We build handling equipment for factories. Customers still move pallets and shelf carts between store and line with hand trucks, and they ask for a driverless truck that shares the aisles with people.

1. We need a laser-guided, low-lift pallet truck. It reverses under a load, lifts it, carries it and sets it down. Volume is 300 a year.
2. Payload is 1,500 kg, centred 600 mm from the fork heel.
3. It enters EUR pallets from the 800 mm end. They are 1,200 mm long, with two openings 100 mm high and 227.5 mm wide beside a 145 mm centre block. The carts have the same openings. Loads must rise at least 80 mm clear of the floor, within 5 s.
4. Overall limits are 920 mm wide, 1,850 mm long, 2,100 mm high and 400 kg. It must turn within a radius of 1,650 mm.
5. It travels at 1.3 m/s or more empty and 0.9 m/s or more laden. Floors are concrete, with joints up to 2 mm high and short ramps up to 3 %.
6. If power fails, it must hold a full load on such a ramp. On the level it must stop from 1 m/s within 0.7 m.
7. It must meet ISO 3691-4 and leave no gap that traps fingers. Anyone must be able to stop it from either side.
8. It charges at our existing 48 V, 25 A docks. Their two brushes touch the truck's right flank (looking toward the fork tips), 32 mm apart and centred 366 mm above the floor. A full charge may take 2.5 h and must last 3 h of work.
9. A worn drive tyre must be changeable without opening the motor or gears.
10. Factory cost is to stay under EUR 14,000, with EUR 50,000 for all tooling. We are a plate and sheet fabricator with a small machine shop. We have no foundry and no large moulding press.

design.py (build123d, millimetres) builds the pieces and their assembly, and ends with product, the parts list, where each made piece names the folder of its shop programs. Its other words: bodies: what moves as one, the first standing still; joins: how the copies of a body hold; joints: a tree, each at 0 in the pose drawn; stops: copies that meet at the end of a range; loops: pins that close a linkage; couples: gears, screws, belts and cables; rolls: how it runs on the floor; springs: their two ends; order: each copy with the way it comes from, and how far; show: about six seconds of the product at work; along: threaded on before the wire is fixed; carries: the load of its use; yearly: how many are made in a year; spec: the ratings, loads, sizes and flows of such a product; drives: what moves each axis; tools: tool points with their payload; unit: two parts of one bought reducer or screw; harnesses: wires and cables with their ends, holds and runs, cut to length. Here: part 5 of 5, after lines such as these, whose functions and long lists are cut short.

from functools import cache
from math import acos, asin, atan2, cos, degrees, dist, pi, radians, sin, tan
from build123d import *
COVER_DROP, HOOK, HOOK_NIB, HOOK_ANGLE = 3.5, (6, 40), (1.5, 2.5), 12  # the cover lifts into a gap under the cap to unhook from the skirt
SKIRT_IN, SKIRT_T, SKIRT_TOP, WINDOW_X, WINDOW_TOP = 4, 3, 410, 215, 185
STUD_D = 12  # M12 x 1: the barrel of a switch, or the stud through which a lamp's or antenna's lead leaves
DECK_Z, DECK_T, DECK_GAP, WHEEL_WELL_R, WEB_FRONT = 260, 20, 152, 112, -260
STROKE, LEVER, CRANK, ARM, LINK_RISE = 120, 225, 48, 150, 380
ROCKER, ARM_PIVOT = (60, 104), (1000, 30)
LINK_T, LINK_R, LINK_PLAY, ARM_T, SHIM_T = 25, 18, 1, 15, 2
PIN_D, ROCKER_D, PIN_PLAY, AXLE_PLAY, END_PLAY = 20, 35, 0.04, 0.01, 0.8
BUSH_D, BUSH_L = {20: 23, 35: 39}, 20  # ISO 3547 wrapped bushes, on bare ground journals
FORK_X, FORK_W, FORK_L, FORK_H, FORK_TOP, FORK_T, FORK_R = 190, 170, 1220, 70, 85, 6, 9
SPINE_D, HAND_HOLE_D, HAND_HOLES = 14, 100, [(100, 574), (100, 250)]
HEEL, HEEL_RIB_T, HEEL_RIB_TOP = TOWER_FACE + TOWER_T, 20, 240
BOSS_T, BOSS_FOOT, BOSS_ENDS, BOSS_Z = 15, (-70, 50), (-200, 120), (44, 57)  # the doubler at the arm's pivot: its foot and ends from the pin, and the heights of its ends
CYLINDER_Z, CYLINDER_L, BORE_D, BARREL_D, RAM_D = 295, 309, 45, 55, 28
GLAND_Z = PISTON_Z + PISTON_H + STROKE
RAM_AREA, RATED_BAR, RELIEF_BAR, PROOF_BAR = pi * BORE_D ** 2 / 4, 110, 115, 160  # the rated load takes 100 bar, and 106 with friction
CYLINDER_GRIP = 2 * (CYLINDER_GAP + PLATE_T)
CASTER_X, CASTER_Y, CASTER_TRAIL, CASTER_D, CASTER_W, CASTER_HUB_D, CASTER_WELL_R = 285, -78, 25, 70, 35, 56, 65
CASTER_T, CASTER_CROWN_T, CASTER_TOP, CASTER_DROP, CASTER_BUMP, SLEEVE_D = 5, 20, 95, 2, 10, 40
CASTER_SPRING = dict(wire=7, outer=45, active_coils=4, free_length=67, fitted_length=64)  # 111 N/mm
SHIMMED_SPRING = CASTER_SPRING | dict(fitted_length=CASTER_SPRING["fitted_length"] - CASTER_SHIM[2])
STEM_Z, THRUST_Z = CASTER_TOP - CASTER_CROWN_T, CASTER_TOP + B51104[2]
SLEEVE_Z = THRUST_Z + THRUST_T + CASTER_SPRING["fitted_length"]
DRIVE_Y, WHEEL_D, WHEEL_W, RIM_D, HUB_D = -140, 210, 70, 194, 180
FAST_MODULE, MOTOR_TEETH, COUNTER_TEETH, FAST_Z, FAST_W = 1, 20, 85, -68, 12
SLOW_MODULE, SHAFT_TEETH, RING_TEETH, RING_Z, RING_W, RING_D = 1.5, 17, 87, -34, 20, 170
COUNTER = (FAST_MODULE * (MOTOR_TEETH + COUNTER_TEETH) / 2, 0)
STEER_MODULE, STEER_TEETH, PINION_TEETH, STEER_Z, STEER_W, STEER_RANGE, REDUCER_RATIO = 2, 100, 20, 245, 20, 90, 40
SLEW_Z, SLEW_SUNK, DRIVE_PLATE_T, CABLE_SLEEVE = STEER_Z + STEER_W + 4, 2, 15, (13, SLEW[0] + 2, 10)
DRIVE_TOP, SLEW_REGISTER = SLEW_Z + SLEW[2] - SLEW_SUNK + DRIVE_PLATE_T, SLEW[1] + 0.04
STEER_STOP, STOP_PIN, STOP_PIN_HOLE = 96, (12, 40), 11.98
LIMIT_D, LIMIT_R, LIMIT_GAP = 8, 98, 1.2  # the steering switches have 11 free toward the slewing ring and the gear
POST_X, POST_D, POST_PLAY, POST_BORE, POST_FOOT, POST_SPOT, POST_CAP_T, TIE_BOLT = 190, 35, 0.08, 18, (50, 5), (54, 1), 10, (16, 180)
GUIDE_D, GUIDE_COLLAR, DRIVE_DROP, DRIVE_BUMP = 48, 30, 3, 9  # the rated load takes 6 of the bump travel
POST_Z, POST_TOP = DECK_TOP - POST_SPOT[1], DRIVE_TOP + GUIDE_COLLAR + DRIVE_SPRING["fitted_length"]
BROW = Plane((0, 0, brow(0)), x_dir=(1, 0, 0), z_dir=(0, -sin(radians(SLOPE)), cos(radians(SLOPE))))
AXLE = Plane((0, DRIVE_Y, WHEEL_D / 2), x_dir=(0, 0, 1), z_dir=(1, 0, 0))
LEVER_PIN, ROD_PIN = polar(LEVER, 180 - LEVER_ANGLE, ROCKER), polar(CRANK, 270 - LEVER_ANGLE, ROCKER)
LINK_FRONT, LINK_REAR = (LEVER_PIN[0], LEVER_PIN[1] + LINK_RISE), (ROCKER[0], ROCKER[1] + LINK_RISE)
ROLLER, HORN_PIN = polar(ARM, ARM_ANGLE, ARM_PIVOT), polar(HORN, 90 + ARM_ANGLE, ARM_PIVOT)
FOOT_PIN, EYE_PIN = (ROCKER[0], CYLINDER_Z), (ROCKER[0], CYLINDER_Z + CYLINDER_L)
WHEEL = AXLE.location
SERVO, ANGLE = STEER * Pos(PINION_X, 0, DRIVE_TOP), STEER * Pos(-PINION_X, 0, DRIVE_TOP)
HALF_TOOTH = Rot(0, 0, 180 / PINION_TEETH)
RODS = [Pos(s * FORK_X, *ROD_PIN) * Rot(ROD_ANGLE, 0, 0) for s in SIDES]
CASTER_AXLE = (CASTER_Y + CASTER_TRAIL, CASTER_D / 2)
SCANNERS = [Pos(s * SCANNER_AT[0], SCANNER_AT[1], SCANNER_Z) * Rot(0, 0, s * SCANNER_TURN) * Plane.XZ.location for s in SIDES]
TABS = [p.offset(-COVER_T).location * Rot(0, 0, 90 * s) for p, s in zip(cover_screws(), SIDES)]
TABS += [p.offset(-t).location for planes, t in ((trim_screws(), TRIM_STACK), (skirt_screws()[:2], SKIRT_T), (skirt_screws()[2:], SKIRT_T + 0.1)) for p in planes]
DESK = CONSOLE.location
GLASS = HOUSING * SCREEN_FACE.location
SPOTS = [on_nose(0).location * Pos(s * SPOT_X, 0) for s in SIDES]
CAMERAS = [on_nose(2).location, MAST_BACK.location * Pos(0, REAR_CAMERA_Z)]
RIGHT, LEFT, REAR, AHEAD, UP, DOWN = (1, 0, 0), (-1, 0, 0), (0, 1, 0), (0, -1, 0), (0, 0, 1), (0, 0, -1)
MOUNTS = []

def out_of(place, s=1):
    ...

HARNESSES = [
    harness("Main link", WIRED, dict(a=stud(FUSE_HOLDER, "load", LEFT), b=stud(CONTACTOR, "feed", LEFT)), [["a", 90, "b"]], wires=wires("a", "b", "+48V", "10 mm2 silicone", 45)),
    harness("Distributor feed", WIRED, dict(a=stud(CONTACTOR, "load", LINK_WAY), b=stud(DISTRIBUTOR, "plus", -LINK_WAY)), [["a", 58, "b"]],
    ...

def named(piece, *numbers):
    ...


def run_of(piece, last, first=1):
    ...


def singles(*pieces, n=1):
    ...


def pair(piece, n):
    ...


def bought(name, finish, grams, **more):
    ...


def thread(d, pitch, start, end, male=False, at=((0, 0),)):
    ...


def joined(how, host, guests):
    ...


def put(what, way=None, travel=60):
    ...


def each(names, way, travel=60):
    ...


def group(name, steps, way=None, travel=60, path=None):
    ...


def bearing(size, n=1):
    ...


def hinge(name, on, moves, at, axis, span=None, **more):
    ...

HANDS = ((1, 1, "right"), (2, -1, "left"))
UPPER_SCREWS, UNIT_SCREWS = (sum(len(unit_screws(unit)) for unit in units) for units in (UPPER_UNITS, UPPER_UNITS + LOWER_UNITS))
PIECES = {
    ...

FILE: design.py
    "Angle encoder": bought("multi-turn absolute encoder, RS-485, 24 V", "aluminium", 220), "Angle encoder shaft": bought("multi-turn absolute encoder, RS-485, 24 V", "steel", 60),
    "Computer": bought("navigation computer with WLAN, Ethernet, USB and CAN, 24 V 30 W", "#3a3d42 paint", 1300),
    "Traction drive": bought("servo drive 48 V, 25 A, 70 A peak, CAN, 24 V logic supply, two-channel safe torque off, safe speed, with a brake output of half its supply", "#2b4a73 paint", 650),
    "Steering drive": bought("servo drive 48 V, 8 A, 20 A peak, CAN, 24 V logic supply, two-channel safe torque off, safe position", "#2b4a73 paint", 380),
    "Safety controller": bought("programmable safety controller, PL e, CANopen Safety, 8.2 kOhm edge input, tested outputs, 24 V 4 W", "#d8b62a plastic", 380),
    "Converter": bought("DC converter 48 V to 24 V 150 W", "aluminium", 400),
    "Fuse holder": bought("fuse holder 58 V with 50 A main and 7.5 A control fuses", "black plastic", 90),
    "Charge fuse": bought("bolt-down fuse holder 58 V with 30 A fuse", "black plastic", 40),
    "Contactor": bought("DC contactor 48 V 100 A with mirror contact, coil 24 V 5 W", "grey plastic", 220),
    "Distributor": bought("fuse block 58 V with negative bus: 30 A, 30 A, 10 A, 3 A", "black plastic", 260),
    "Horn": bought("voice horn 24 V 3 W", "black plastic", 60),
    "Battery": bought("LiFePO4 battery 48 V 46 Ah with protection BMS, thermistors and switched charge port", "#27476e paint", 24000),
    "Grommet": bought("rubber grommet 14 x 20 x 5", "black rubber", 3, material="rubber EPDM"),
    "Tie mount": bought("self-adhesive cable tie mount 19 x 19", "white plastic", 1, material="PA6"),
    "Lamp nut": bought("thin nut M12 x 1", "zinc steel", 8, threads=thread(STUD_D, 1, 0, 6)),
    "Sensor nut": bought("sensor lock nut M12 x 1", "nickel", 4, threads=thread(STUD_D, 1, 0, 4)),
    "Switch nut": bought("sensor lock nut M8 x 1", "nickel", 2, threads=thread(LIMIT_D, 1, 0, 4)),
    "Spacer": bought("spacer 5.3 x 10 x 10", "aluminium", 2), "Plate spacer": bought("spacer 5.3 x 10 x 8", "aluminium", 1.3),
    **{name: bought(f"ISO 3547 PTFE-lined wrapped bush {d} x {BUSH_D[d]} x {length}", "bronze", grams, material="phosphor bronze")
       for names, d, length, grams in ((["Rocker bush"], ROCKER_D, LINK_T, 45), (["Pivot bush", "Arm bush", "Stem bush", "Rod bush"], PIN_D, BUSH_L, 15), (["Guide bush"], POST_D, BUSH_L, 36))
       for name in names},
    "Crank bush": bought(f"ISO 3547 POM-lined wrapped bush with grease pockets {PIN_D} x {BUSH_D[PIN_D]} x {LINK_T}, 70 MPa oscillating", "bronze", 17, material="phosphor bronze"),
    **{name: bought(f"DIN 471 circlip {PIN_D}", "blackened steel", 2, material="spring steel", flexible=True) for name in ("Pivot circlip", "Axle circlip", "Rod circlip")},
    "Roll pin": bought("ISO 8752 roll pin 6 x 20", "blackened steel", 2.5), "Axle washer": bought("DIN 988 support washer 20 x 28 x 2", "steel", 5),
    "Motor key": bought("DIN 6885 parallel key 3 x 3 x 12", "steel", 0.8), "Counter key": bought("DIN 6885 parallel key 5 x 5 x 10", "steel", 2),
    "Brake key": bought("DIN 6885 parallel key 5 x 5 x 14", "steel", 2.5), "Stop pin": bought("ISO 8734 hardened dowel pin 12 x 40", "steel", 35),
    "Spring shim": bought("DIN 988 shim ring 30 x 42 x 2", "steel", 11),
    **{f"Bearing 51104 {ring}": bought("thrust ball bearing 51104, 20 x 35 x 10", "steel", grams) for ring, grams in (("inner", 25), ("outer", 13))},
    **{f"Bearing {size} {ring}": {"bought": f"BEARING {size}"} for size in (608, 6201, 6202, 6204) for ring in ("inner", "outer")},
    **{f"Bearing NJ203 {ring}": bought("cylindrical roller bearing NJ 203, 17 x 40 x 12", "steel", grams) for ring, grams in (("inner", 20), ("outer", 50))},
    **{f"Bearing 61822 {ring}": bought("sealed ball bearing 61822 C3, 110 x 140 x 16", "steel", grams) for ring, grams in (("inner", 190), ("outer", 310))},
    **{name: {"bought": size} for size, names in {
        "ISO7380 M8x20": ["Trim screw"], "ISO7380 M8x16": ["Cover screw"], "ISO7380 M8x12": ["Skirt screw"],
        "ISO7380 M5x12": ["Block screw"], "ISO7380 M5x10": ["Cap screw"], "ISO7380 M5x8": ["Display screw"],
        "ISO7380 M4x8": ["Lid screw", "Camera screw"], "ISO4762 M8x30": ["Hanger screw"], "ISO4762 M8x16": ["Foot screw", "Pack screw"], "ISO4762 M8x12": ["Battery screw"],
        "ISO4762 M6x30": ["End screw"], "ISO4762 M6x25": ["Ring screw", "Contact screw"], "ISO4762 M6x20": ["Nose screw"],
        "ISO4762 M6x16": ["Rim screw", "Keeper screw"], "ISO4762 M8x100": ["Long hanger screw"], "ISO4017 M16x180": ["Tie bolt"],
        "ISO4762 M5x25": ["Gear cover screw", "Slewing screw"], "ISO4762 M5x20": ["Spacer screw", "Servo screw"], "ISO4762 M5x18": ["Plate screw"], "ISO4762 M5x12": ["Lidar screw", "Dog screw"],
        "ISO4762 M5x10": ["Scanner screw"], "ISO4762 M4x40": ["Brake screw"], "ISO4762 M4x10": ["Encoder screw", "Touch panel screw", "Fuse screw"],
        "ISO4762 M4x8": ["Unit screw", "Controller screw"], "ISO4762 M3x6": ["Board screw"], "ISO4026 M5x8": ["Set screw"], "ISO4026 M4x10": ["Encoder set screw"],
        "ISO2338 4x16": ["Dowel"], "ISO2338 4x8": ["Stator pin"], "STANDOFF M3x12": ["Standoff"],
        "ISO4035 M20x1.5": ["Lock nut"], "ISO4035 M16": ["Piston nut"], "CLINCH M4": ["Head nut"], "CLINCH M5": ["Bracket nut"]}.items() for name in names},
}

BODIES = {
    "frame": ["Base plate-1"],
    "drive carrier": [*singles("Drive plate", "Slewing outer ring", "Reducer", "Steering motor", "Angle encoder"), *run_of("Guide bush", 4), *run_of("Slewing screw", 20, 11),
                      *pair("Guide sleeve", 1), *pair("Stop pin", 1), *run_of("Servo screw", 8), *pair("Encoder screw", 2), *run_of("Steering switch", 3), *run_of("Switch nut", 3)],
    "swivel": [*singles("Steering gear", "Slewing inner ring", "Cable sleeve", "Steering dog", "Gear case", "Gear cover", "End plate", "Hanger", "Motor housing", "Traction stator", "Shaft seal", "Stator pin", "Lead seal",
                        "Gear shield", "Bearing spacer", "Bearing nut", "Brake", "Motor encoder", "Bearing NJ203 outer", "Bearing 6201 outer", "Bearing 608 outer"),
               "Grease nipple-3", *pair("Dog screw", 1), *pair("Bearing 6202 outer", 1), *pair("Bearing 61822 inner", 1),
               *run_of("Slewing screw", 10), *pair("Hanger screw", 1), *pair("Long hanger screw", 1), *run_of("Nose screw", 4), *run_of("Gear cover screw", 7), *run_of("End screw", 4),
               *run_of("Brake screw", 3), *pair("Encoder screw", 1), *run_of("Dowel", 4)],
    "drive wheel": [*singles("Drive hub", "Ring gear", "V-ring", "Drive tyre", "Drive rim"), *run_of("Rim screw", 8), *run_of("Ring screw", 6), *pair("Bearing 61822 outer", 1)],
    "countershaft": singles("Countershaft", "Counter gear", "Counter key", "Bearing NJ203 inner", "Bearing 6201 inner"),
    "traction rotor": [*singles("Motor shaft", "Traction rotor", "Motor pinion", "Brake disc", "Encoder hub", "Motor key", "Brake key", "Bearing 608 inner"), *pair("Bearing 6202 inner", 1)],
    "steering pinion": singles("Steering pinion", "Reducer output", "Set screw"),
    "steering rotor": singles("Steering rotor", "Reducer sun"),
    "encoder gear": singles("Encoder gear", "Angle encoder shaft", "Encoder set screw"),
    "rocker": ["Rocker tube-1", *pair("Rocker crank", 1), *pair("Rocker bush", 1), *pair("Pivot bush", 1), *pair("Crank bush", 1)],
    "fork frame": [*singles("Tower plate", "Tower top", "Rocker shaft", "Pallet sensor"), "Sensor nut-5",
                   *[c for p in ("Tower lug", "Pivot boss", "Keeper screw", "Blanking plug") for c in run_of(p, 4)],
                   *[c for p in ("Tower cheek", "Heel rib", "Fork", "Fork nose", "Nose band", "Conduit", "Tip sensor", "Sensor nut", "Arm pin", "Roll pin", "Shaft keeper") for c in pair(p, 1)],
                   *pair("Pivot pin", 3), *named("Pivot circlip", 5, 6, 8), "Cylinder pin-2"],
    "cylinder": [*singles("Barrel", "Cylinder base", "Cylinder cap", "O-ring", "Rod seal", "Wiper", "Hose union", "Hose elbow", "Breather"), "Pivot bush-7"],
    "ram": [*singles("Piston rod", "Piston", "Piston O-ring", "Piston seal", "Wear band", "Piston nut", "Cylinder eye"), "Pivot bush-8"],
}
JOINTS = [
    {"name": "suspension", "type": "slide", "on": "frame", "moves": "drive carrier", "at": [POST_X, DRIVE_Y, DRIVE_TOP], "axis": UP, "range": [-DRIVE_DROP, DRIVE_BUMP]},
    hinge("steering", "drive carrier", "swivel", (0, DRIVE_Y, SLEW_Z), UP, [-STEER_STOP, STEER_STOP]),
    hinge("traction", "swivel", "drive wheel", AXLE.origin, RIGHT),
    hinge("countershaft", "swivel", "countershaft", (WHEEL * Pos(*COUNTER, FAST_Z)).position, RIGHT),
    hinge("traction rotor", "swivel", "traction rotor", AXLE.origin, RIGHT),
    hinge("steering pinion", "drive carrier", "steering pinion", SERVO.position, UP),
    hinge("steering rotor", "drive carrier", "steering rotor", SERVO.position, UP),
    hinge("encoder gear", "drive carrier", "encoder gear", ANGLE.position, UP),
    hinge("cylinder foot", "frame", "cylinder", (0, *FOOT_PIN), RIGHT),
    {"name": "lift", "type": "slide", "on": "cylinder", "moves": "ram", "at": [0, FOOT_PIN[0], CYLINDER_Z + GLAND_Z], "axis": UP, "range": [0, STROKE]},
    hinge("rocker", "frame", "rocker", (0, *LEVER_PIN), RIGHT),
    hinge("fork heel", "rocker", "fork frame", (0, *ROCKER), RIGHT),
]
LOOPS = [{"between": ["ram", "fork frame"], "at": [0, *EYE_PIN], "axis": RIGHT}]
STOPS = [{"joint": "lift", "at": 0, "between": ["Piston-1", "Cylinder base-1"]}, {"joint": "lift", "at": STROKE, "between": ["Piston-1", "Cylinder cap-1"]},
         {"joint": "suspension", "at": -DRIVE_DROP, "between": ["Guide sleeve-1", "Guide post-1"]}, {"joint": "suspension", "at": DRIVE_BUMP, "between": ["Guide sleeve-1", "Post cap-1"]},
         *[{"joint": "steering", "at": s * STEER_STOP, "between": ["Steering dog-1", f"Stop pin-{n}"]} for n, s, _ in HANDS]]
SPRINGS = []
LINK_LUGS = ["Switch lug-1", *run_of("Link lug", 3)]
# Every screw, nut and stud goes in with threadlocker, which is not listed as a join
JOINS = [  # welds are MIG
    *joined("weld", "Base plate-1", [*singles("Back wall", "Bumper rail"), *pair("Side sill", 1), *run_of("Lever web", 4), *pair("Scanner guard", 1), *pair("Cover tab", 4)]),
    *joined("weld", "Back wall-1", [*singles("Right side plate", "Left side plate", "Deck", "Battery shelf", "Top shelf"), *run_of("Lever web", 4), *LINK_LUGS, *pair("Cylinder rib", 1), *pair("Side sill", 1)]),
    *joined("weld", "Right side plate-1", [*singles("Deck", "Battery shelf", "Top shelf"), "Cover tab-1"]),
    *joined("weld", "Left side plate-1", [*singles("Deck", "Battery shelf", "Top shelf"), "Cover tab-2"]),
    *joined("weld", "Deck-1", run_of("Lever web", 4) + pair("Cover tab", 3)), *joined("weld", "Battery shelf-1", LINK_LUGS),
    *joined("weld", "Top shelf-1", ["Tie plate-1", *pair("Cap bracket", 1), *pair("Cover tab", 2)]),
    *joined("weld", "Tower plate-1", ["Tower top-1", *pair("Tower cheek", 1), *run_of("Tower lug", 4), *pair("Fork", 1)]),
    *joined("weld", "Tower top-1", pair("Tower cheek", 1) + pair("Tower lug", 1)), *joined("snap", "Tower plate-1", run_of("Blanking plug", 4)),
    *joined("weld", "Rocker tube-1", pair("Rocker crank", 1)), ["Barrel-1", "Cylinder base-1", "weld"], ["Mast foot-1", "Mast-1", "weld"],
    *[join for host in singles("Head front", "Head crown", "Mast") for join in joined("weld", host, pair("Head cheek", 1))],
    ["Contact edge-1", "Bumper rail-1", "glue"], *joined("glue", "Front cover-1", ["Trim-1", *pair("Grip pocket", 1), *pair("Cover hook", 1)]), ["Battery gauge-1", "Top cap-1", "snap"],
    ["Touch glass-1", "Touch panel-1", "glue"],
    ["Pivot bush-7", "Cylinder base-1", "press"], ["Pivot bush-8", "Cylinder eye-1", "press"], *joined("snap", "Cylinder cap-1", singles("Wiper", "Rod seal")),
    ["Cylinder pin-1", "Cylinder rib-2", "press"], ["Cylinder pin-2", "Tower lug-2", "press"],
    *joined("snap", "Piston-1", singles("Piston seal", "Wear band")),
    *[[clip, pin, "snap"] for clips, pins in (("Pivot circlip", run_of("Pivot pin", 6) + pair("Cylinder pin", 1)), ("Rod circlip", pair("Clevis pin", 1)),
                                              ("Axle circlip", pair("Roller axle", 1) + pair("Caster axle", 1) + pair("Caster stem", 1)))
      for clip, pin in zip(run_of(clips, len(pins)), pins)],
    *joined("press", "Drive hub-1", pair("Bearing 61822 outer", 1)), *joined("press", "Motor housing-1", singles("Stator pin", "Shaft seal", "Lead seal")), ["V-ring-1", "Ring gear-1", "press"],
    *joined("press", "Motor shaft-1", [*singles("Traction rotor", "Motor pinion", "Bearing 608 inner"), *pair("Bearing 6202 inner", 1)]),
    *joined("press", "Countershaft-1", singles("Counter gear", "Bearing NJ203 inner", "Bearing 6201 inner")), *joined("press", "Gear case-1", pair("Dowel", 1)),
    *joined("press", "End plate-1", pair("Dowel", 2)),
    *joined("glue", "Motor housing-1", singles("Traction stator", "Bearing 6202 outer")), ["Bearing 6202 outer-2", "End plate-1", "glue"],  # retaining compound
    ["Bearing NJ203 outer-1", "Gear case-1", "glue"], ["Bearing 6201 outer-1", "Gear cover-1", "glue"],
    ["Encoder hub-1", "Motor shaft-1", "glue"],
    ["Cable sleeve-1", "Slewing inner ring-1", "press"], *joined("weld", "Drive plate-1", pair("Guide sleeve", 1)), *joined("press", "Drive plate-1", pair("Stop pin", 1)),
    *joined("press", "Control plate-1", run_of("Standoff", 6)), *joined("press", "Head front-1", pair("Head nut", 3)),  # self-clinching, drawn without the knurl
    ["Drive tyre-1", "Drive rim-1", "overmould"],
]

for (n, s, hand), (spring, sizes) in zip(HANDS, (("Caster spring-1", CASTER_SPRING), ("Shimmed spring-1", SHIMMED_SPRING))):
    x = s * FORK_X
    BODIES |= {
        f"{hand} link": [f"Upper link-{n}", *named("Pivot bush", n + 2, n + 4)],
        f"{hand} rod": [*singles("Push rod", "Rod eye", "Rod stud", "Lock nut", "Clevis", "Clevis pin", "Rod circlip", "Grease nipple", n=n), *pair("Rod head", n), *named("Rod bush", n, n + 2)],
        f"{hand} arm": [*singles("Arm tube", "Horn pin", "Roller axle", "Axle circlip", n=n), *pair("Arm plate", n), *pair("Arm bush", n),
                        *pair("Bearing 6204 inner", n), *pair("Axle washer", n)],
        f"{hand} roller": [*singles("Roller hub", "Roller tyre", n=n), *pair("Bearing 6204 outer", n)],
        f"{hand} caster": [*singles("Caster crown", "Caster stem", "Caster axle", "Bearing 51104 inner", n=n), *pair("Caster cheek", n), *named("Axle circlip", n + 2, n + 4),
                           *pair("Bearing 6204 inner", n + 2), *pair("Axle washer", n + 2)],
        f"{hand} spring seat": singles("Pressure plate", "Bearing 51104 outer", n=n) + ["Spring shim-1"] * (s < 0),
        f"{hand} caster wheel": [*singles("Caster hub", "Caster tyre", n=n), *pair("Bearing 6204 outer", n + 2)],
    }
    JOINTS += [
        hinge(f"{hand} link", "frame", f"{hand} link", (x, *LINK_FRONT), RIGHT), hinge(f"{hand} rod", "rocker", f"{hand} rod", (x, *ROD_PIN), RIGHT),
        hinge(f"{hand} arm", "fork frame", f"{hand} arm", (x, *ARM_PIVOT), RIGHT), hinge(f"{hand} roller", f"{hand} arm", f"{hand} roller", (x, *ROLLER), RIGHT),
        {"name": f"{hand} caster", "type": "turn-slide", "on": "frame", "moves": f"{hand} caster", "at": [s * CASTER_X, CASTER_Y, DECK_Z], "axis": UP,
         "range": {"slide": [-CASTER_DROP, CASTER_BUMP]}},
        hinge(f"{hand} thrust bearing", f"{hand} caster", f"{hand} spring seat", (s * CASTER_X, CASTER_Y, THRUST_Z), UP),
        hinge(f"{hand} caster wheel", f"{hand} caster", f"{hand} caster wheel", (s * CASTER_X, *CASTER_AXLE), RIGHT),
    ]
    LOOPS += [{"between": [f"{hand} link", "fork frame"], "at": [x, *LINK_REAR], "axis": RIGHT}, {"between": [f"{hand} rod", f"{hand} arm"], "at": [x, *HORN_PIN], "axis": RIGHT}]
    STOPS += [{"joint": f"{hand} caster.slide", "at": at, "between": [stop, f"Caster sleeve-{n}"]} for at, stop in ((-CASTER_DROP, f"Axle circlip-{n + 4}"), (CASTER_BUMP, f"Pressure plate-{n}"))]
    SPRINGS += [
        {"copy": spring, "from": [f"{hand} spring seat", [s * CASTER_X, CASTER_Y, SLEEVE_Z - sizes["fitted_length"]]], "to": ["frame", [s * CASTER_X, CASTER_Y, SLEEVE_Z]]},
        {"copy": f"Drive spring-{n}", "from": ["drive carrier", [s * POST_X, DRIVE_Y, DRIVE_TOP + GUIDE_COLLAR]], "to": ["frame", [s * POST_X, DRIVE_Y, POST_TOP]]},
    ]
    JOINS += [
        *joined("weld", f"Fork-{n}", singles("Fork nose", "Nose band", "Conduit", n=n) + pair("Pivot boss", n)), [f"Nose band-{n}", f"Fork nose-{n}", "weld"],
        *joined("weld", f"Push rod-{n}", [f"Rod stud-{n}", *pair("Rod head", n)]), *joined("weld", f"Rod eye-{n}", pair("Rod head", n)),
        *joined("weld", f"Arm tube-{n}", pair("Arm plate", n)), *joined("weld", f"Caster crown-{n}", pair("Caster cheek", n)),
        *joined("weld", f"Heel rib-{n}", ["Tower plate-1", f"Tower cheek-{n}"]), *joined("press", f"Guide sleeve-{n}", named("Guide bush", n, n + 2)),
        [f"Pivot pin-{n}", f"Lever web-{2 * n}", "press"], [f"Pivot pin-{n + 2}", LINK_LUGS[2 * n - 1], "press"], [f"Pivot pin-{n + 4}", f"Tower lug-{n + 2}", "press"],
        *joined("press", f"Rocker crank-{n}", singles("Rocker bush", "Pivot bush", "Crank bush", n=n)), *joined("press", f"Upper link-{n}", named("Pivot bush", n + 2, n + 4)),
        *joined("press", f"Rod eye-{n}", named("Rod bush", n, n + 2)), *[[b, p, "press"] for b, p in zip(pair("Arm bush", n), pair("Arm plate", n))],
        [f"Roll pin-{n}", f"Arm pin-{n}", "press"],  # roll pins are drawn solid, at the size they close to
        *joined("press", f"Caster sleeve-{n}", ["Deck-1", *named("Stem bush", n, n + 2)]), [f"Caster stem-{n}", f"Caster crown-{n}", "press"],
        *joined("press", f"Roller hub-{n}", pair("Bearing 6204 outer", n)), *joined("press", f"Caster hub-{n}", pair("Bearing 6204 outer", n + 2)),
        *joined("press", f"Arm plate-{n + 1}", singles("Horn pin", "Roller axle", n=n)), [f"Clevis pin-{n}", f"Clevis-{n}", "press"], [f"Caster axle-{n}", f"Caster cheek-{n + 1}", "press"],
        *joined("press", f"Head cheek-{n}", pair("Head nut", n)), *joined("press", f"Cap bracket-{n}", pair("Bracket nut", n)),
        [f"Roller tyre-{n}", f"Roller hub-{n}", "overmould"], [f"Caster tyre-{n}", f"Caster hub-{n}", "overmould"],
    ]
for n, (_, host) in enumerate(MOUNTS, 1):
    JOINS.append([f"Tie mount-{n}", host, "glue"])
    next((body for body in BODIES.values() if host in body), BODIES["frame"]).append(f"Tie mount-{n}")


def mount_steps(*hosts, path=None):
    return [{"put": [f"Tie mount-{n}"], "path": path} if path else put(f"Tie mount-{n}", out_of(place), 8) for n, (place, host) in enumerate(MOUNTS, 1) if host.split("-")[0] in hosts]


def idler_steps(kind, n, k, s):
    return group(f"{kind} wheel {n}", [put(f"{kind} hub-{n}"), {"put": [f"{kind} tyre-{n}"], "in_place": "poured"},
                                       put(bearing(6204, 2 * k - 1), (-s, 0, 0)), put(bearing(6204, 2 * k), (s, 0, 0))], DOWN, 120) + [
        put(pair("Axle washer", k), DOWN), put(f"{kind} axle-{n}", (-s, 0, 0), 140), put(f"Axle circlip-{k}", (s, 0, 0), 10)]


def fork_steps(n, s):
    return group(f"fork {n}", [put(f"Fork-{n}"), put(pair("Pivot boss", n), DOWN), {"put": [f"Conduit-{n}"], "path": [[s * 2 * BOSS_T, 0, 0], [0, 0, -FORK_H]]},
                               put(f"Fork nose-{n}", REAR), put(f"Nose band-{n}", DOWN)], REAR)


def running_gear_steps(n, s):
    inward, outward = (-s, 0, 0), (s, 0, 0)
    rod = [put(f"Push rod-{n}"), put(pair("Rod head", n), REAR), put(f"Rod eye-{n}", RIGHT, 100), *each(singles("Rod stud", "Lock nut", "Clevis", n=n), tuple(-Plane(RODS[0]).y_dir), 80),
           put(f"Rod bush-{n}", inward), put(f"Rod bush-{n + 2}", outward)]
    arm = [put(f"Arm tube-{n}"), put(f"Arm plate-{2 * n - 1}", RIGHT), put(f"Arm plate-{2 * n}", LEFT), put(f"Arm bush-{2 * n - 1}", RIGHT), put(f"Arm bush-{2 * n}", LEFT),
           *idler_steps("Roller", n, n, s), *group(f"rod {n}", rod, UP), put(f"Horn pin-{n}", inward, 140)]
    return [*group(f"roller arm {n}", arm, path=[[0, 0, -3], [0, 32, 0], [0, 0, -100]]), put(f"Arm pin-{n}", outward, 180), put(f"Roll pin-{n}", DOWN, 50),
            put(f"Clevis pin-{n}", inward), put(f"Rod circlip-{n}", outward, 10), put(f"Grease nipple-{n}", outward, 20)]


def caster_steps(n, s, *sprung):
    steps = [put(f"Caster crown-{n}"), put(pair("Caster cheek", n), DOWN), put(f"Caster stem-{n}", DOWN, 280),
             *idler_steps("Caster", n, n + 2, s), put(bearing(51104, n), UP, 220), *each([f"Pressure plate-{n}", *singles(*sprung)], UP, 220)]
    return [*group(f"sleeve {n}", [put(f"Caster sleeve-{n}"), put(f"Stem bush-{n}", DOWN), put(f"Stem bush-{n + 2}", UP)], DOWN, 270),
            *group(f"caster {n}", steps, DOWN, 280), put(f"Axle circlip-{n + 4}", UP, 10)]


def pivot_steps(first):
    return [step for n, s in ((first, 1), (first + 1, -1)) for step in (put(f"Pivot pin-{n}", (-s, 0, 0)), put(f"Pivot circlip-{n}", (s, 0, 0), 10))]


def by_hand_hole(copy, sideways):
    return {"put": [copy], "path": [[sideways, 0, 0], [0, 0, HAND_HOLES[0][1] - EYE_PIN[1]], [0, HEEL, 0]]}


LOWER_FRAME_STEPS = [put("Base plate-1"), put(run_of("Lever web", 4), UP), put("Deck-1", UP)]  # welded, and its deck machined, before anything stands over it
FRAME_STEPS = [
    *group("lower frame", LOWER_FRAME_STEPS), put("Back wall-1", REAR), put("Battery shelf-1", AHEAD, 300),
    put(LINK_LUGS, AHEAD, 300), put("Top shelf-1", AHEAD, 300), put("Right side plate-1", RIGHT), put("Left side plate-1", LEFT), put(pair("Cylinder rib", 1), REAR),
    put(run_of("Cover tab", 8), AHEAD, 200), put(pair("Scanner guard", 1), AHEAD, 200), put(pair("Side sill", 1), REAR, 100), put("Tie plate-1", DOWN),
    *[step for n in (1, 2) for step in group(f"bracket {n}", [put(f"Cap bracket-{n}"), put(pair("Bracket nut", n), out_of(DESK, -1), 10)], UP, 200)],
    put("Bumper rail-1", AHEAD, 320), put("Contact edge-1", AHEAD, 320)]
FORK_FRAME_STEPS = [
    put("Tower plate-1"), put(pair("Tower cheek", 1), AHEAD), put(pair("Heel rib", 1), AHEAD, 100),
    put("Tower top-1", AHEAD, 100), put(run_of("Tower lug", 4), AHEAD, 100),
    *fork_steps(1, 1), *fork_steps(2, -1), *mount_steps("Tower plate"), *each(["Pallet sensor-1", "Sensor nut-5"], AHEAD),
    *group("rocker", [put("Rocker tube-1"), put("Rocker crank-1", RIGHT), put("Rocker crank-2", LEFT), put(singles("Rocker bush", "Pivot bush", "Crank bush"), RIGHT),
                      put(singles("Rocker bush", "Pivot bush", "Crank bush", n=2), LEFT)], AHEAD, 120),
    put("Rocker shaft-1", RIGHT, 500), *[put(what, (s, 0, 0)) for n, s, _ in HANDS for what in (f"Shaft keeper-{n}", pair("Keeper screw", n))],
    *running_gear_steps(1, 1), *running_gear_steps(2, -1),
    put(pair("Tip sensor", 1), REAR), put(pair("Sensor nut", 1), AHEAD, 40),
    *[step for n in (1, 2) for step in group(f"link {n}", [put(f"Upper link-{n}"), put(named("Pivot bush", n + 2, n + 4), RIGHT)], AHEAD, 100)], *pivot_steps(5)]
CYLINDER_STEPS = [
    put("Cylinder base-1"), put("Barrel-1", UP), put("Pivot bush-7", RIGHT), put(singles("Hose union", "Breather"), AHEAD),
    *group("ram", [put("Piston-1"), put("Piston seal-1", DOWN, 20), put("Wear band-1", UP, 20),
                   *group("piston rod", [put("Piston rod-1"), put("Piston O-ring-1", DOWN, 30)], UP), put("Piston nut-1", DOWN)], UP, 200),
    *group("cylinder cap", [put("Cylinder cap-1"), put("O-ring-1", DOWN, 20), put("Rod seal-1", UP, 40), put("Wiper-1", UP)], UP, 100),
    *group("cylinder eye", [put("Cylinder eye-1"), put("Pivot bush-8", RIGHT)], UP)]
WHEEL_DRIVE_STEPS = [
    put("Motor housing-1"), put("Traction stator-1", RIGHT, 80), put(singles("Stator pin", "Lead seal"), UP, 20),
    *group("rotor", [put("Motor shaft-1"), put("Traction rotor-1", RIGHT, 130), put(bearing(6202, 1), LEFT, 80), put(bearing(6202, 2), RIGHT, 80)], RIGHT, 140),
    put("Shaft seal-1", LEFT), *group("end plate", [put("End plate-1"), put(pair("Dowel", 2), UP)], RIGHT, 80), put(run_of("End screw", 4), RIGHT), put("Hanger-1", UP),
    put(singles("Motor key", "Brake key"), UP, 8), put("Motor pinion-1", LEFT),
    *group("drive wheel", [put("Drive hub-1"), put(bearing(61822, 1), LEFT), put("Bearing spacer-1", RIGHT), put(bearing(61822, 2), RIGHT),
                           *group("tread", [put("Drive rim-1"), {"put": ["Drive tyre-1"], "in_place": "poured"}], RIGHT, 80),
                           put(run_of("Rim screw", 8), RIGHT)], LEFT, 120),
    put("Bearing nut-1", LEFT, 80), put("Ring gear-1", LEFT), put(run_of("Ring screw", 6), LEFT), put("V-ring-1", LEFT), put("Gear shield-1", LEFT),
    *group("gear case", [put("Gear case-1"), put("Grease nipple-3", AHEAD)], LEFT), put(run_of("Nose screw", 4), LEFT),
    *group("countershaft", [put("Countershaft-1"), put(bearing("NJ203"), LEFT), put("Counter key-1", UP, 20), put("Counter gear-1", LEFT), put(bearing(6201), LEFT)], LEFT, 80),
    put(bearing(608), LEFT), put(pair("Dowel", 1), LEFT), put("Gear cover-1", LEFT), put(run_of("Gear cover screw", 7), LEFT),
    put(singles("Brake", "Brake disc"), RIGHT), put(run_of("Brake screw", 3), RIGHT), put(singles("Motor encoder", "Encoder hub"), RIGHT), put(pair("Encoder screw", 1), RIGHT)]
STEERING_STEPS = [
    put("Steering gear-1", UP), put([*pair("Hanger screw", 1), *pair("Long hanger screw", 1), "Steering dog-1"], UP, 110), put(pair("Dog screw", 1), UP),
    *group("drive plate", [put("Drive plate-1"), put(pair("Guide sleeve", 1), UP), put(pair("Guide bush", 1), DOWN), put(pair("Guide bush", 2) + pair("Stop pin", 1), UP),
                           put(singles("Slewing inner ring", "Slewing outer ring"), DOWN), put(run_of("Slewing screw", 20, 11), DOWN)], UP),
    put(run_of("Slewing screw", 10), UP), put("Cable sleeve-1", UP),
    *group("reducer", [put(singles("Reducer", "Reducer output", "Reducer sun")), put("Steering pinion-1", DOWN), put("Set screw-1", tuple(-Plane(HALF_TOOTH).x_dir), 30)], UP, 80),
    put(run_of("Servo screw", 4), UP), put(singles("Steering motor", "Steering rotor"), UP), put(run_of("Servo screw", 8, 5), UP, 120),
    *group("angle encoder", [put(singles("Angle encoder", "Angle encoder shaft")), put("Encoder gear-1", DOWN), put("Encoder set screw-1", tuple(-Plane(HALF_TOOTH).x_dir), 30)], UP, 80),
    put(pair("Encoder screw", 2), UP), put(run_of("Steering switch", 3), UP), put(run_of("Switch nut", 3), UP), *mount_steps("Steering motor", "Hanger"),
    put(pair("Guide post", 1), DOWN, 160), put(pair("Drive spring", 1), UP, 100), put(pair("Post cap", 1), UP), put(pair("Tie bolt", 1), UP, 200)]
ELECTRIC_STEPS = [
    put("Grommet-1", AHEAD, 20), put("Safety controller-1", AHEAD, 300), put(run_of("Controller screw", 4), AHEAD),
    put(pair("Proximity switch", 1), RIGHT), put(pair("Sensor nut", 2), RIGHT), put(run_of("Plate spacer", 8), AHEAD),
    *group("power plate", [put("Power plate-1"), put(singles("Fuse holder", "Contactor", "Distributor", "Horn"), AHEAD), put(run_of("Unit screw", UNIT_SCREWS, UPPER_SCREWS + 1), AHEAD)], AHEAD, 300),
    *group("control plate", [put("Control plate-1"), put(run_of("Standoff", 6), REAR), put(singles("Computer", "Traction drive", "Steering drive", "Converter", "Interface board"), AHEAD),
                             put(run_of("Unit screw", UPPER_SCREWS) + run_of("Board screw", 6), AHEAD)], path=[[0, -20, 0], [0, 0, -18], [0, -280, 0]]),
    put(run_of("Plate screw", 8), AHEAD), *mount_steps("Back wall", "Power plate", "Control plate", "Battery shelf", "Top shelf", "Right side plate", "Lever web", "Deck"),
    put("Charge fuse-1", UP), put(pair("Fuse screw", 1), UP), put("Charge block-1", RIGHT), put(pair("Block screw", 1) + pair("Charge contact", 1), RIGHT),
    put(pair("Insulating bush", 1), LEFT), put(pair("Contact post", 1), LEFT), put(pair("Contact screw", 1), LEFT),
    *[step for n, s, _ in HANDS for step in (put(f"Turn lamp-{n}", (s, 0, 0)), put(f"Lamp nut-{n + 2}", (-s, 0, 0), 12),
                                             {"put": [f"Scanner-{n}"], "path": [[s * 5, -5, 0], [0, 0, 4], [s * 80, -80, 0]]},
                                             put(pair("Scanner screw", n), out_of(SCANNERS[n - 1]), 120))]]
CAP_STEPS = [
    put("Top cap-1"), *[put(singles("Stop button", "Stop collar", n=n), out_of(DESK)) for n in (1, 2)],
    put([*run_of("Push button", 3), *singles("Key switch", "Battery gauge")], out_of(DESK)), put(run_of("Panel nut", 6), out_of(DESK, -1))]
HEAD_STEPS = [
    put("Head front-1"), put(pair("Head nut", 3), out_of(CAMERAS[0], -1), 10),
    *[step for n, s, _ in HANDS for step in group(f"cheek {n}", [put(f"Head cheek-{n}"), put(pair("Head nut", n), (-s, 0, 0), 10)], (s, 0, 0))], put("Head crown-1", UP)]
MAST_STEPS = [
    put("Mast-1"), put("Mast foot-1", DOWN), *group("head", HEAD_STEPS, UP), *mount_steps("Mast", path=[[0, -8, 0], [0, 0, 60], [0, 80, 0]]),
    *[put(singles("Spot lamp", "Spot lens", n=n), out_of(SPOTS[0]), 20) for n in (1, 2)], put(pair("Lamp nut", 1), out_of(SPOTS[0], -1), 120),
    put("Camera-1", out_of(CAMERAS[0]), 20), put(pair("Camera screw", 1), out_of(CAMERAS[0]), 20), put(run_of("Spacer", 4), UP),
    *group("lidar", [put("Levelling plate-1"), put(singles("Lidar", "Lidar window"), UP), put(run_of("Lidar screw", 4), DOWN)], UP), put(run_of("Spacer screw", 4), UP),
    *each(singles("Status lamp", "Display housing"), AHEAD), put(run_of("Display screw", 4), AHEAD),
    put(singles("Touch panel", "Touch glass"), out_of(GLASS)), put(run_of("Touch panel screw", 4), out_of(GLASS, -1)), put("Camera-2", REAR), put(pair("Camera screw", 2), REAR),
    put("Antenna-1", RIGHT), put("Antenna-2", LEFT)]

product = {
    "name": "Slim laser-guided pallet truck",
    "yearly": 300,
    "pieces": PIECES,
    "bodies": BODIES,
    "joins": JOINS,
    "joints": JOINTS,
    "loops": LOOPS,
    "stops": STOPS,
    "springs": SPRINGS,
    "couples": [
        {"follows": "countershaft", "drive": "traction", "ratio": RING_TEETH / SHAFT_TEETH, "between": ["Countershaft-1", "Ring gear-1"]},
        {"follows": "traction rotor", "drive": "countershaft", "ratio": -COUNTER_TEETH / MOTOR_TEETH, "between": ["Motor pinion-1", "Counter gear-1"]},
        {"follows": "steering pinion", "drive": "steering", "ratio": -STEER_TEETH / PINION_TEETH, "between": ["Steering pinion-1", "Steering gear-1"]},
        {"follows": "encoder gear", "drive": "steering", "ratio": -STEER_TEETH / PINION_TEETH, "between": ["Encoder gear-1", "Steering gear-1"]},
        {"follows": "steering rotor", "drive": "steering pinion", "ratio": REDUCER_RATIO, "between": ["Reducer sun-1", "Reducer output-1"], "unit": True},
    ],
    "drives": [
        {"joint": "traction", "by": ["Traction stator-1", "Traction rotor-1"], "rated": 55, "peak": 165, "speed": 820, "brake": True},
        {"joint": "steering", "by": ["Steering motor-1", "Steering rotor-1"], "rated": 115, "peak": 150, "speed": 90},
        {"joint": "lift", "by": ["Cylinder base-1", "Piston rod-1"], "rated": round(RAM_AREA * RATED_BAR / 10), "peak": round(RAM_AREA * RELIEF_BAR / 10),
         "speed": 30, "brake": True},
    ],
    "tools": [{"on": "Fork-1", "at": [0, HEEL + 600, FORK_TOP], "payload_kg": 1500}],  # the load lies on both forks
    "rolls": {"along": AHEAD, "driven_by": "traction",
              "wheels": [["traction", "Drive tyre-1"], *[[f"{hand} roller", f"Roller tyre-{n}"] for n, _, hand in HANDS], *[[f"{hand} caster wheel", f"Caster tyre-{n}"] for n, _, hand in HANDS]]},
    "carries": [{"on": pair("Fork", 1), "newtons": 14700}],
    "harnesses": HARNESSES,
    "order": [
        *FRAME_STEPS, *caster_steps(1, 1, "Caster spring"), *caster_steps(2, -1, "Spring shim", "Shimmed spring"),
        *ELECTRIC_STEPS, put("Power pack-1", AHEAD, 300), put(pair("Pack screw", 1), REAR),
        *group("cylinder", CYLINDER_STEPS, REAR, 100), put("Cylinder pin-1", LEFT, 100), put("Pivot circlip-7", RIGHT, 10),
        *group("fork frame", FORK_FRAME_STEPS, REAR, 300), *pivot_steps(1), *pivot_steps(3),
        by_hand_hole("Cylinder pin-2", -HAND_HOLES[0][0]), by_hand_hole("Pivot circlip-8", HAND_HOLES[0][0] - CYLINDER_GRIP / 2),
        put("Hose elbow-1", AHEAD), put(run_of("Blanking plug", 4), REAR),
        *group("drive unit", WHEEL_DRIVE_STEPS + STEERING_STEPS, path=[[0, 0, 70], [0, -320, 0]]),
        put("Battery-1", AHEAD, 300), put(pair("Battery screw", 1), UP, 30),
        *group("console", CAP_STEPS, UP, 150), put(run_of("Cap screw", 4), out_of(DESK)),
        *group("mast", MAST_STEPS, UP, 160), put(run_of("Foot screw", 4), DOWN, 30), put("Head lid-1", REAR), put(pair("Lid screw", 1), RIGHT), put(pair("Lid screw", 2), LEFT),
        {"put": ["Skirt-1"], "path": [[0, 0, 30], [0, -300, 0]]}, *[put(f"Skirt screw-{n}", out_of(tab)) for n, tab in enumerate(TABS[4:], 1)],
        *group("cover", [put("Front cover-1"), put("Trim-1", AHEAD, 220), put("Grip pocket-1", out_of(TABS[0], -1)), put("Grip pocket-2", out_of(TABS[1], -1)),
                         put(pair("Cover hook", 1), REAR)], path=[[0, 0, HOOK_NIB[0] + 0.2], [0, -SKIRT_T - HOOK_NIB[1] - 1, 0], list(BROW.y_dir * -300)]),
        *[put(f"{kind} {piece}-{n}", out_of(tab)) for kind, tabs in (("Cover", TABS[:2]), ("Trim", TABS[2:4])) for n, tab in enumerate(tabs, 1) for piece in ("sleeve", "screw")],
    ],
    "show": [
        {"move": {"traction": -330}, "seconds": 1.5}, {"move": {"lift": STROKE}, "seconds": 1.5}, {"move": {"traction": 160}, "light": True, "seconds": 1.5},
        {"move": {"steering": STEER_RANGE}, "seconds": 1}, {"move": {"steering": 0}, "seconds": 1}, {"move": {"lift": 0}, "seconds": 1},
    ],
    "spec": {"grams": 350000, "size": [824, 1660, 1820], "volts": 48,
             "loads": [{"in": "Barrel-1", "bar": PROOF_BAR}]},
}
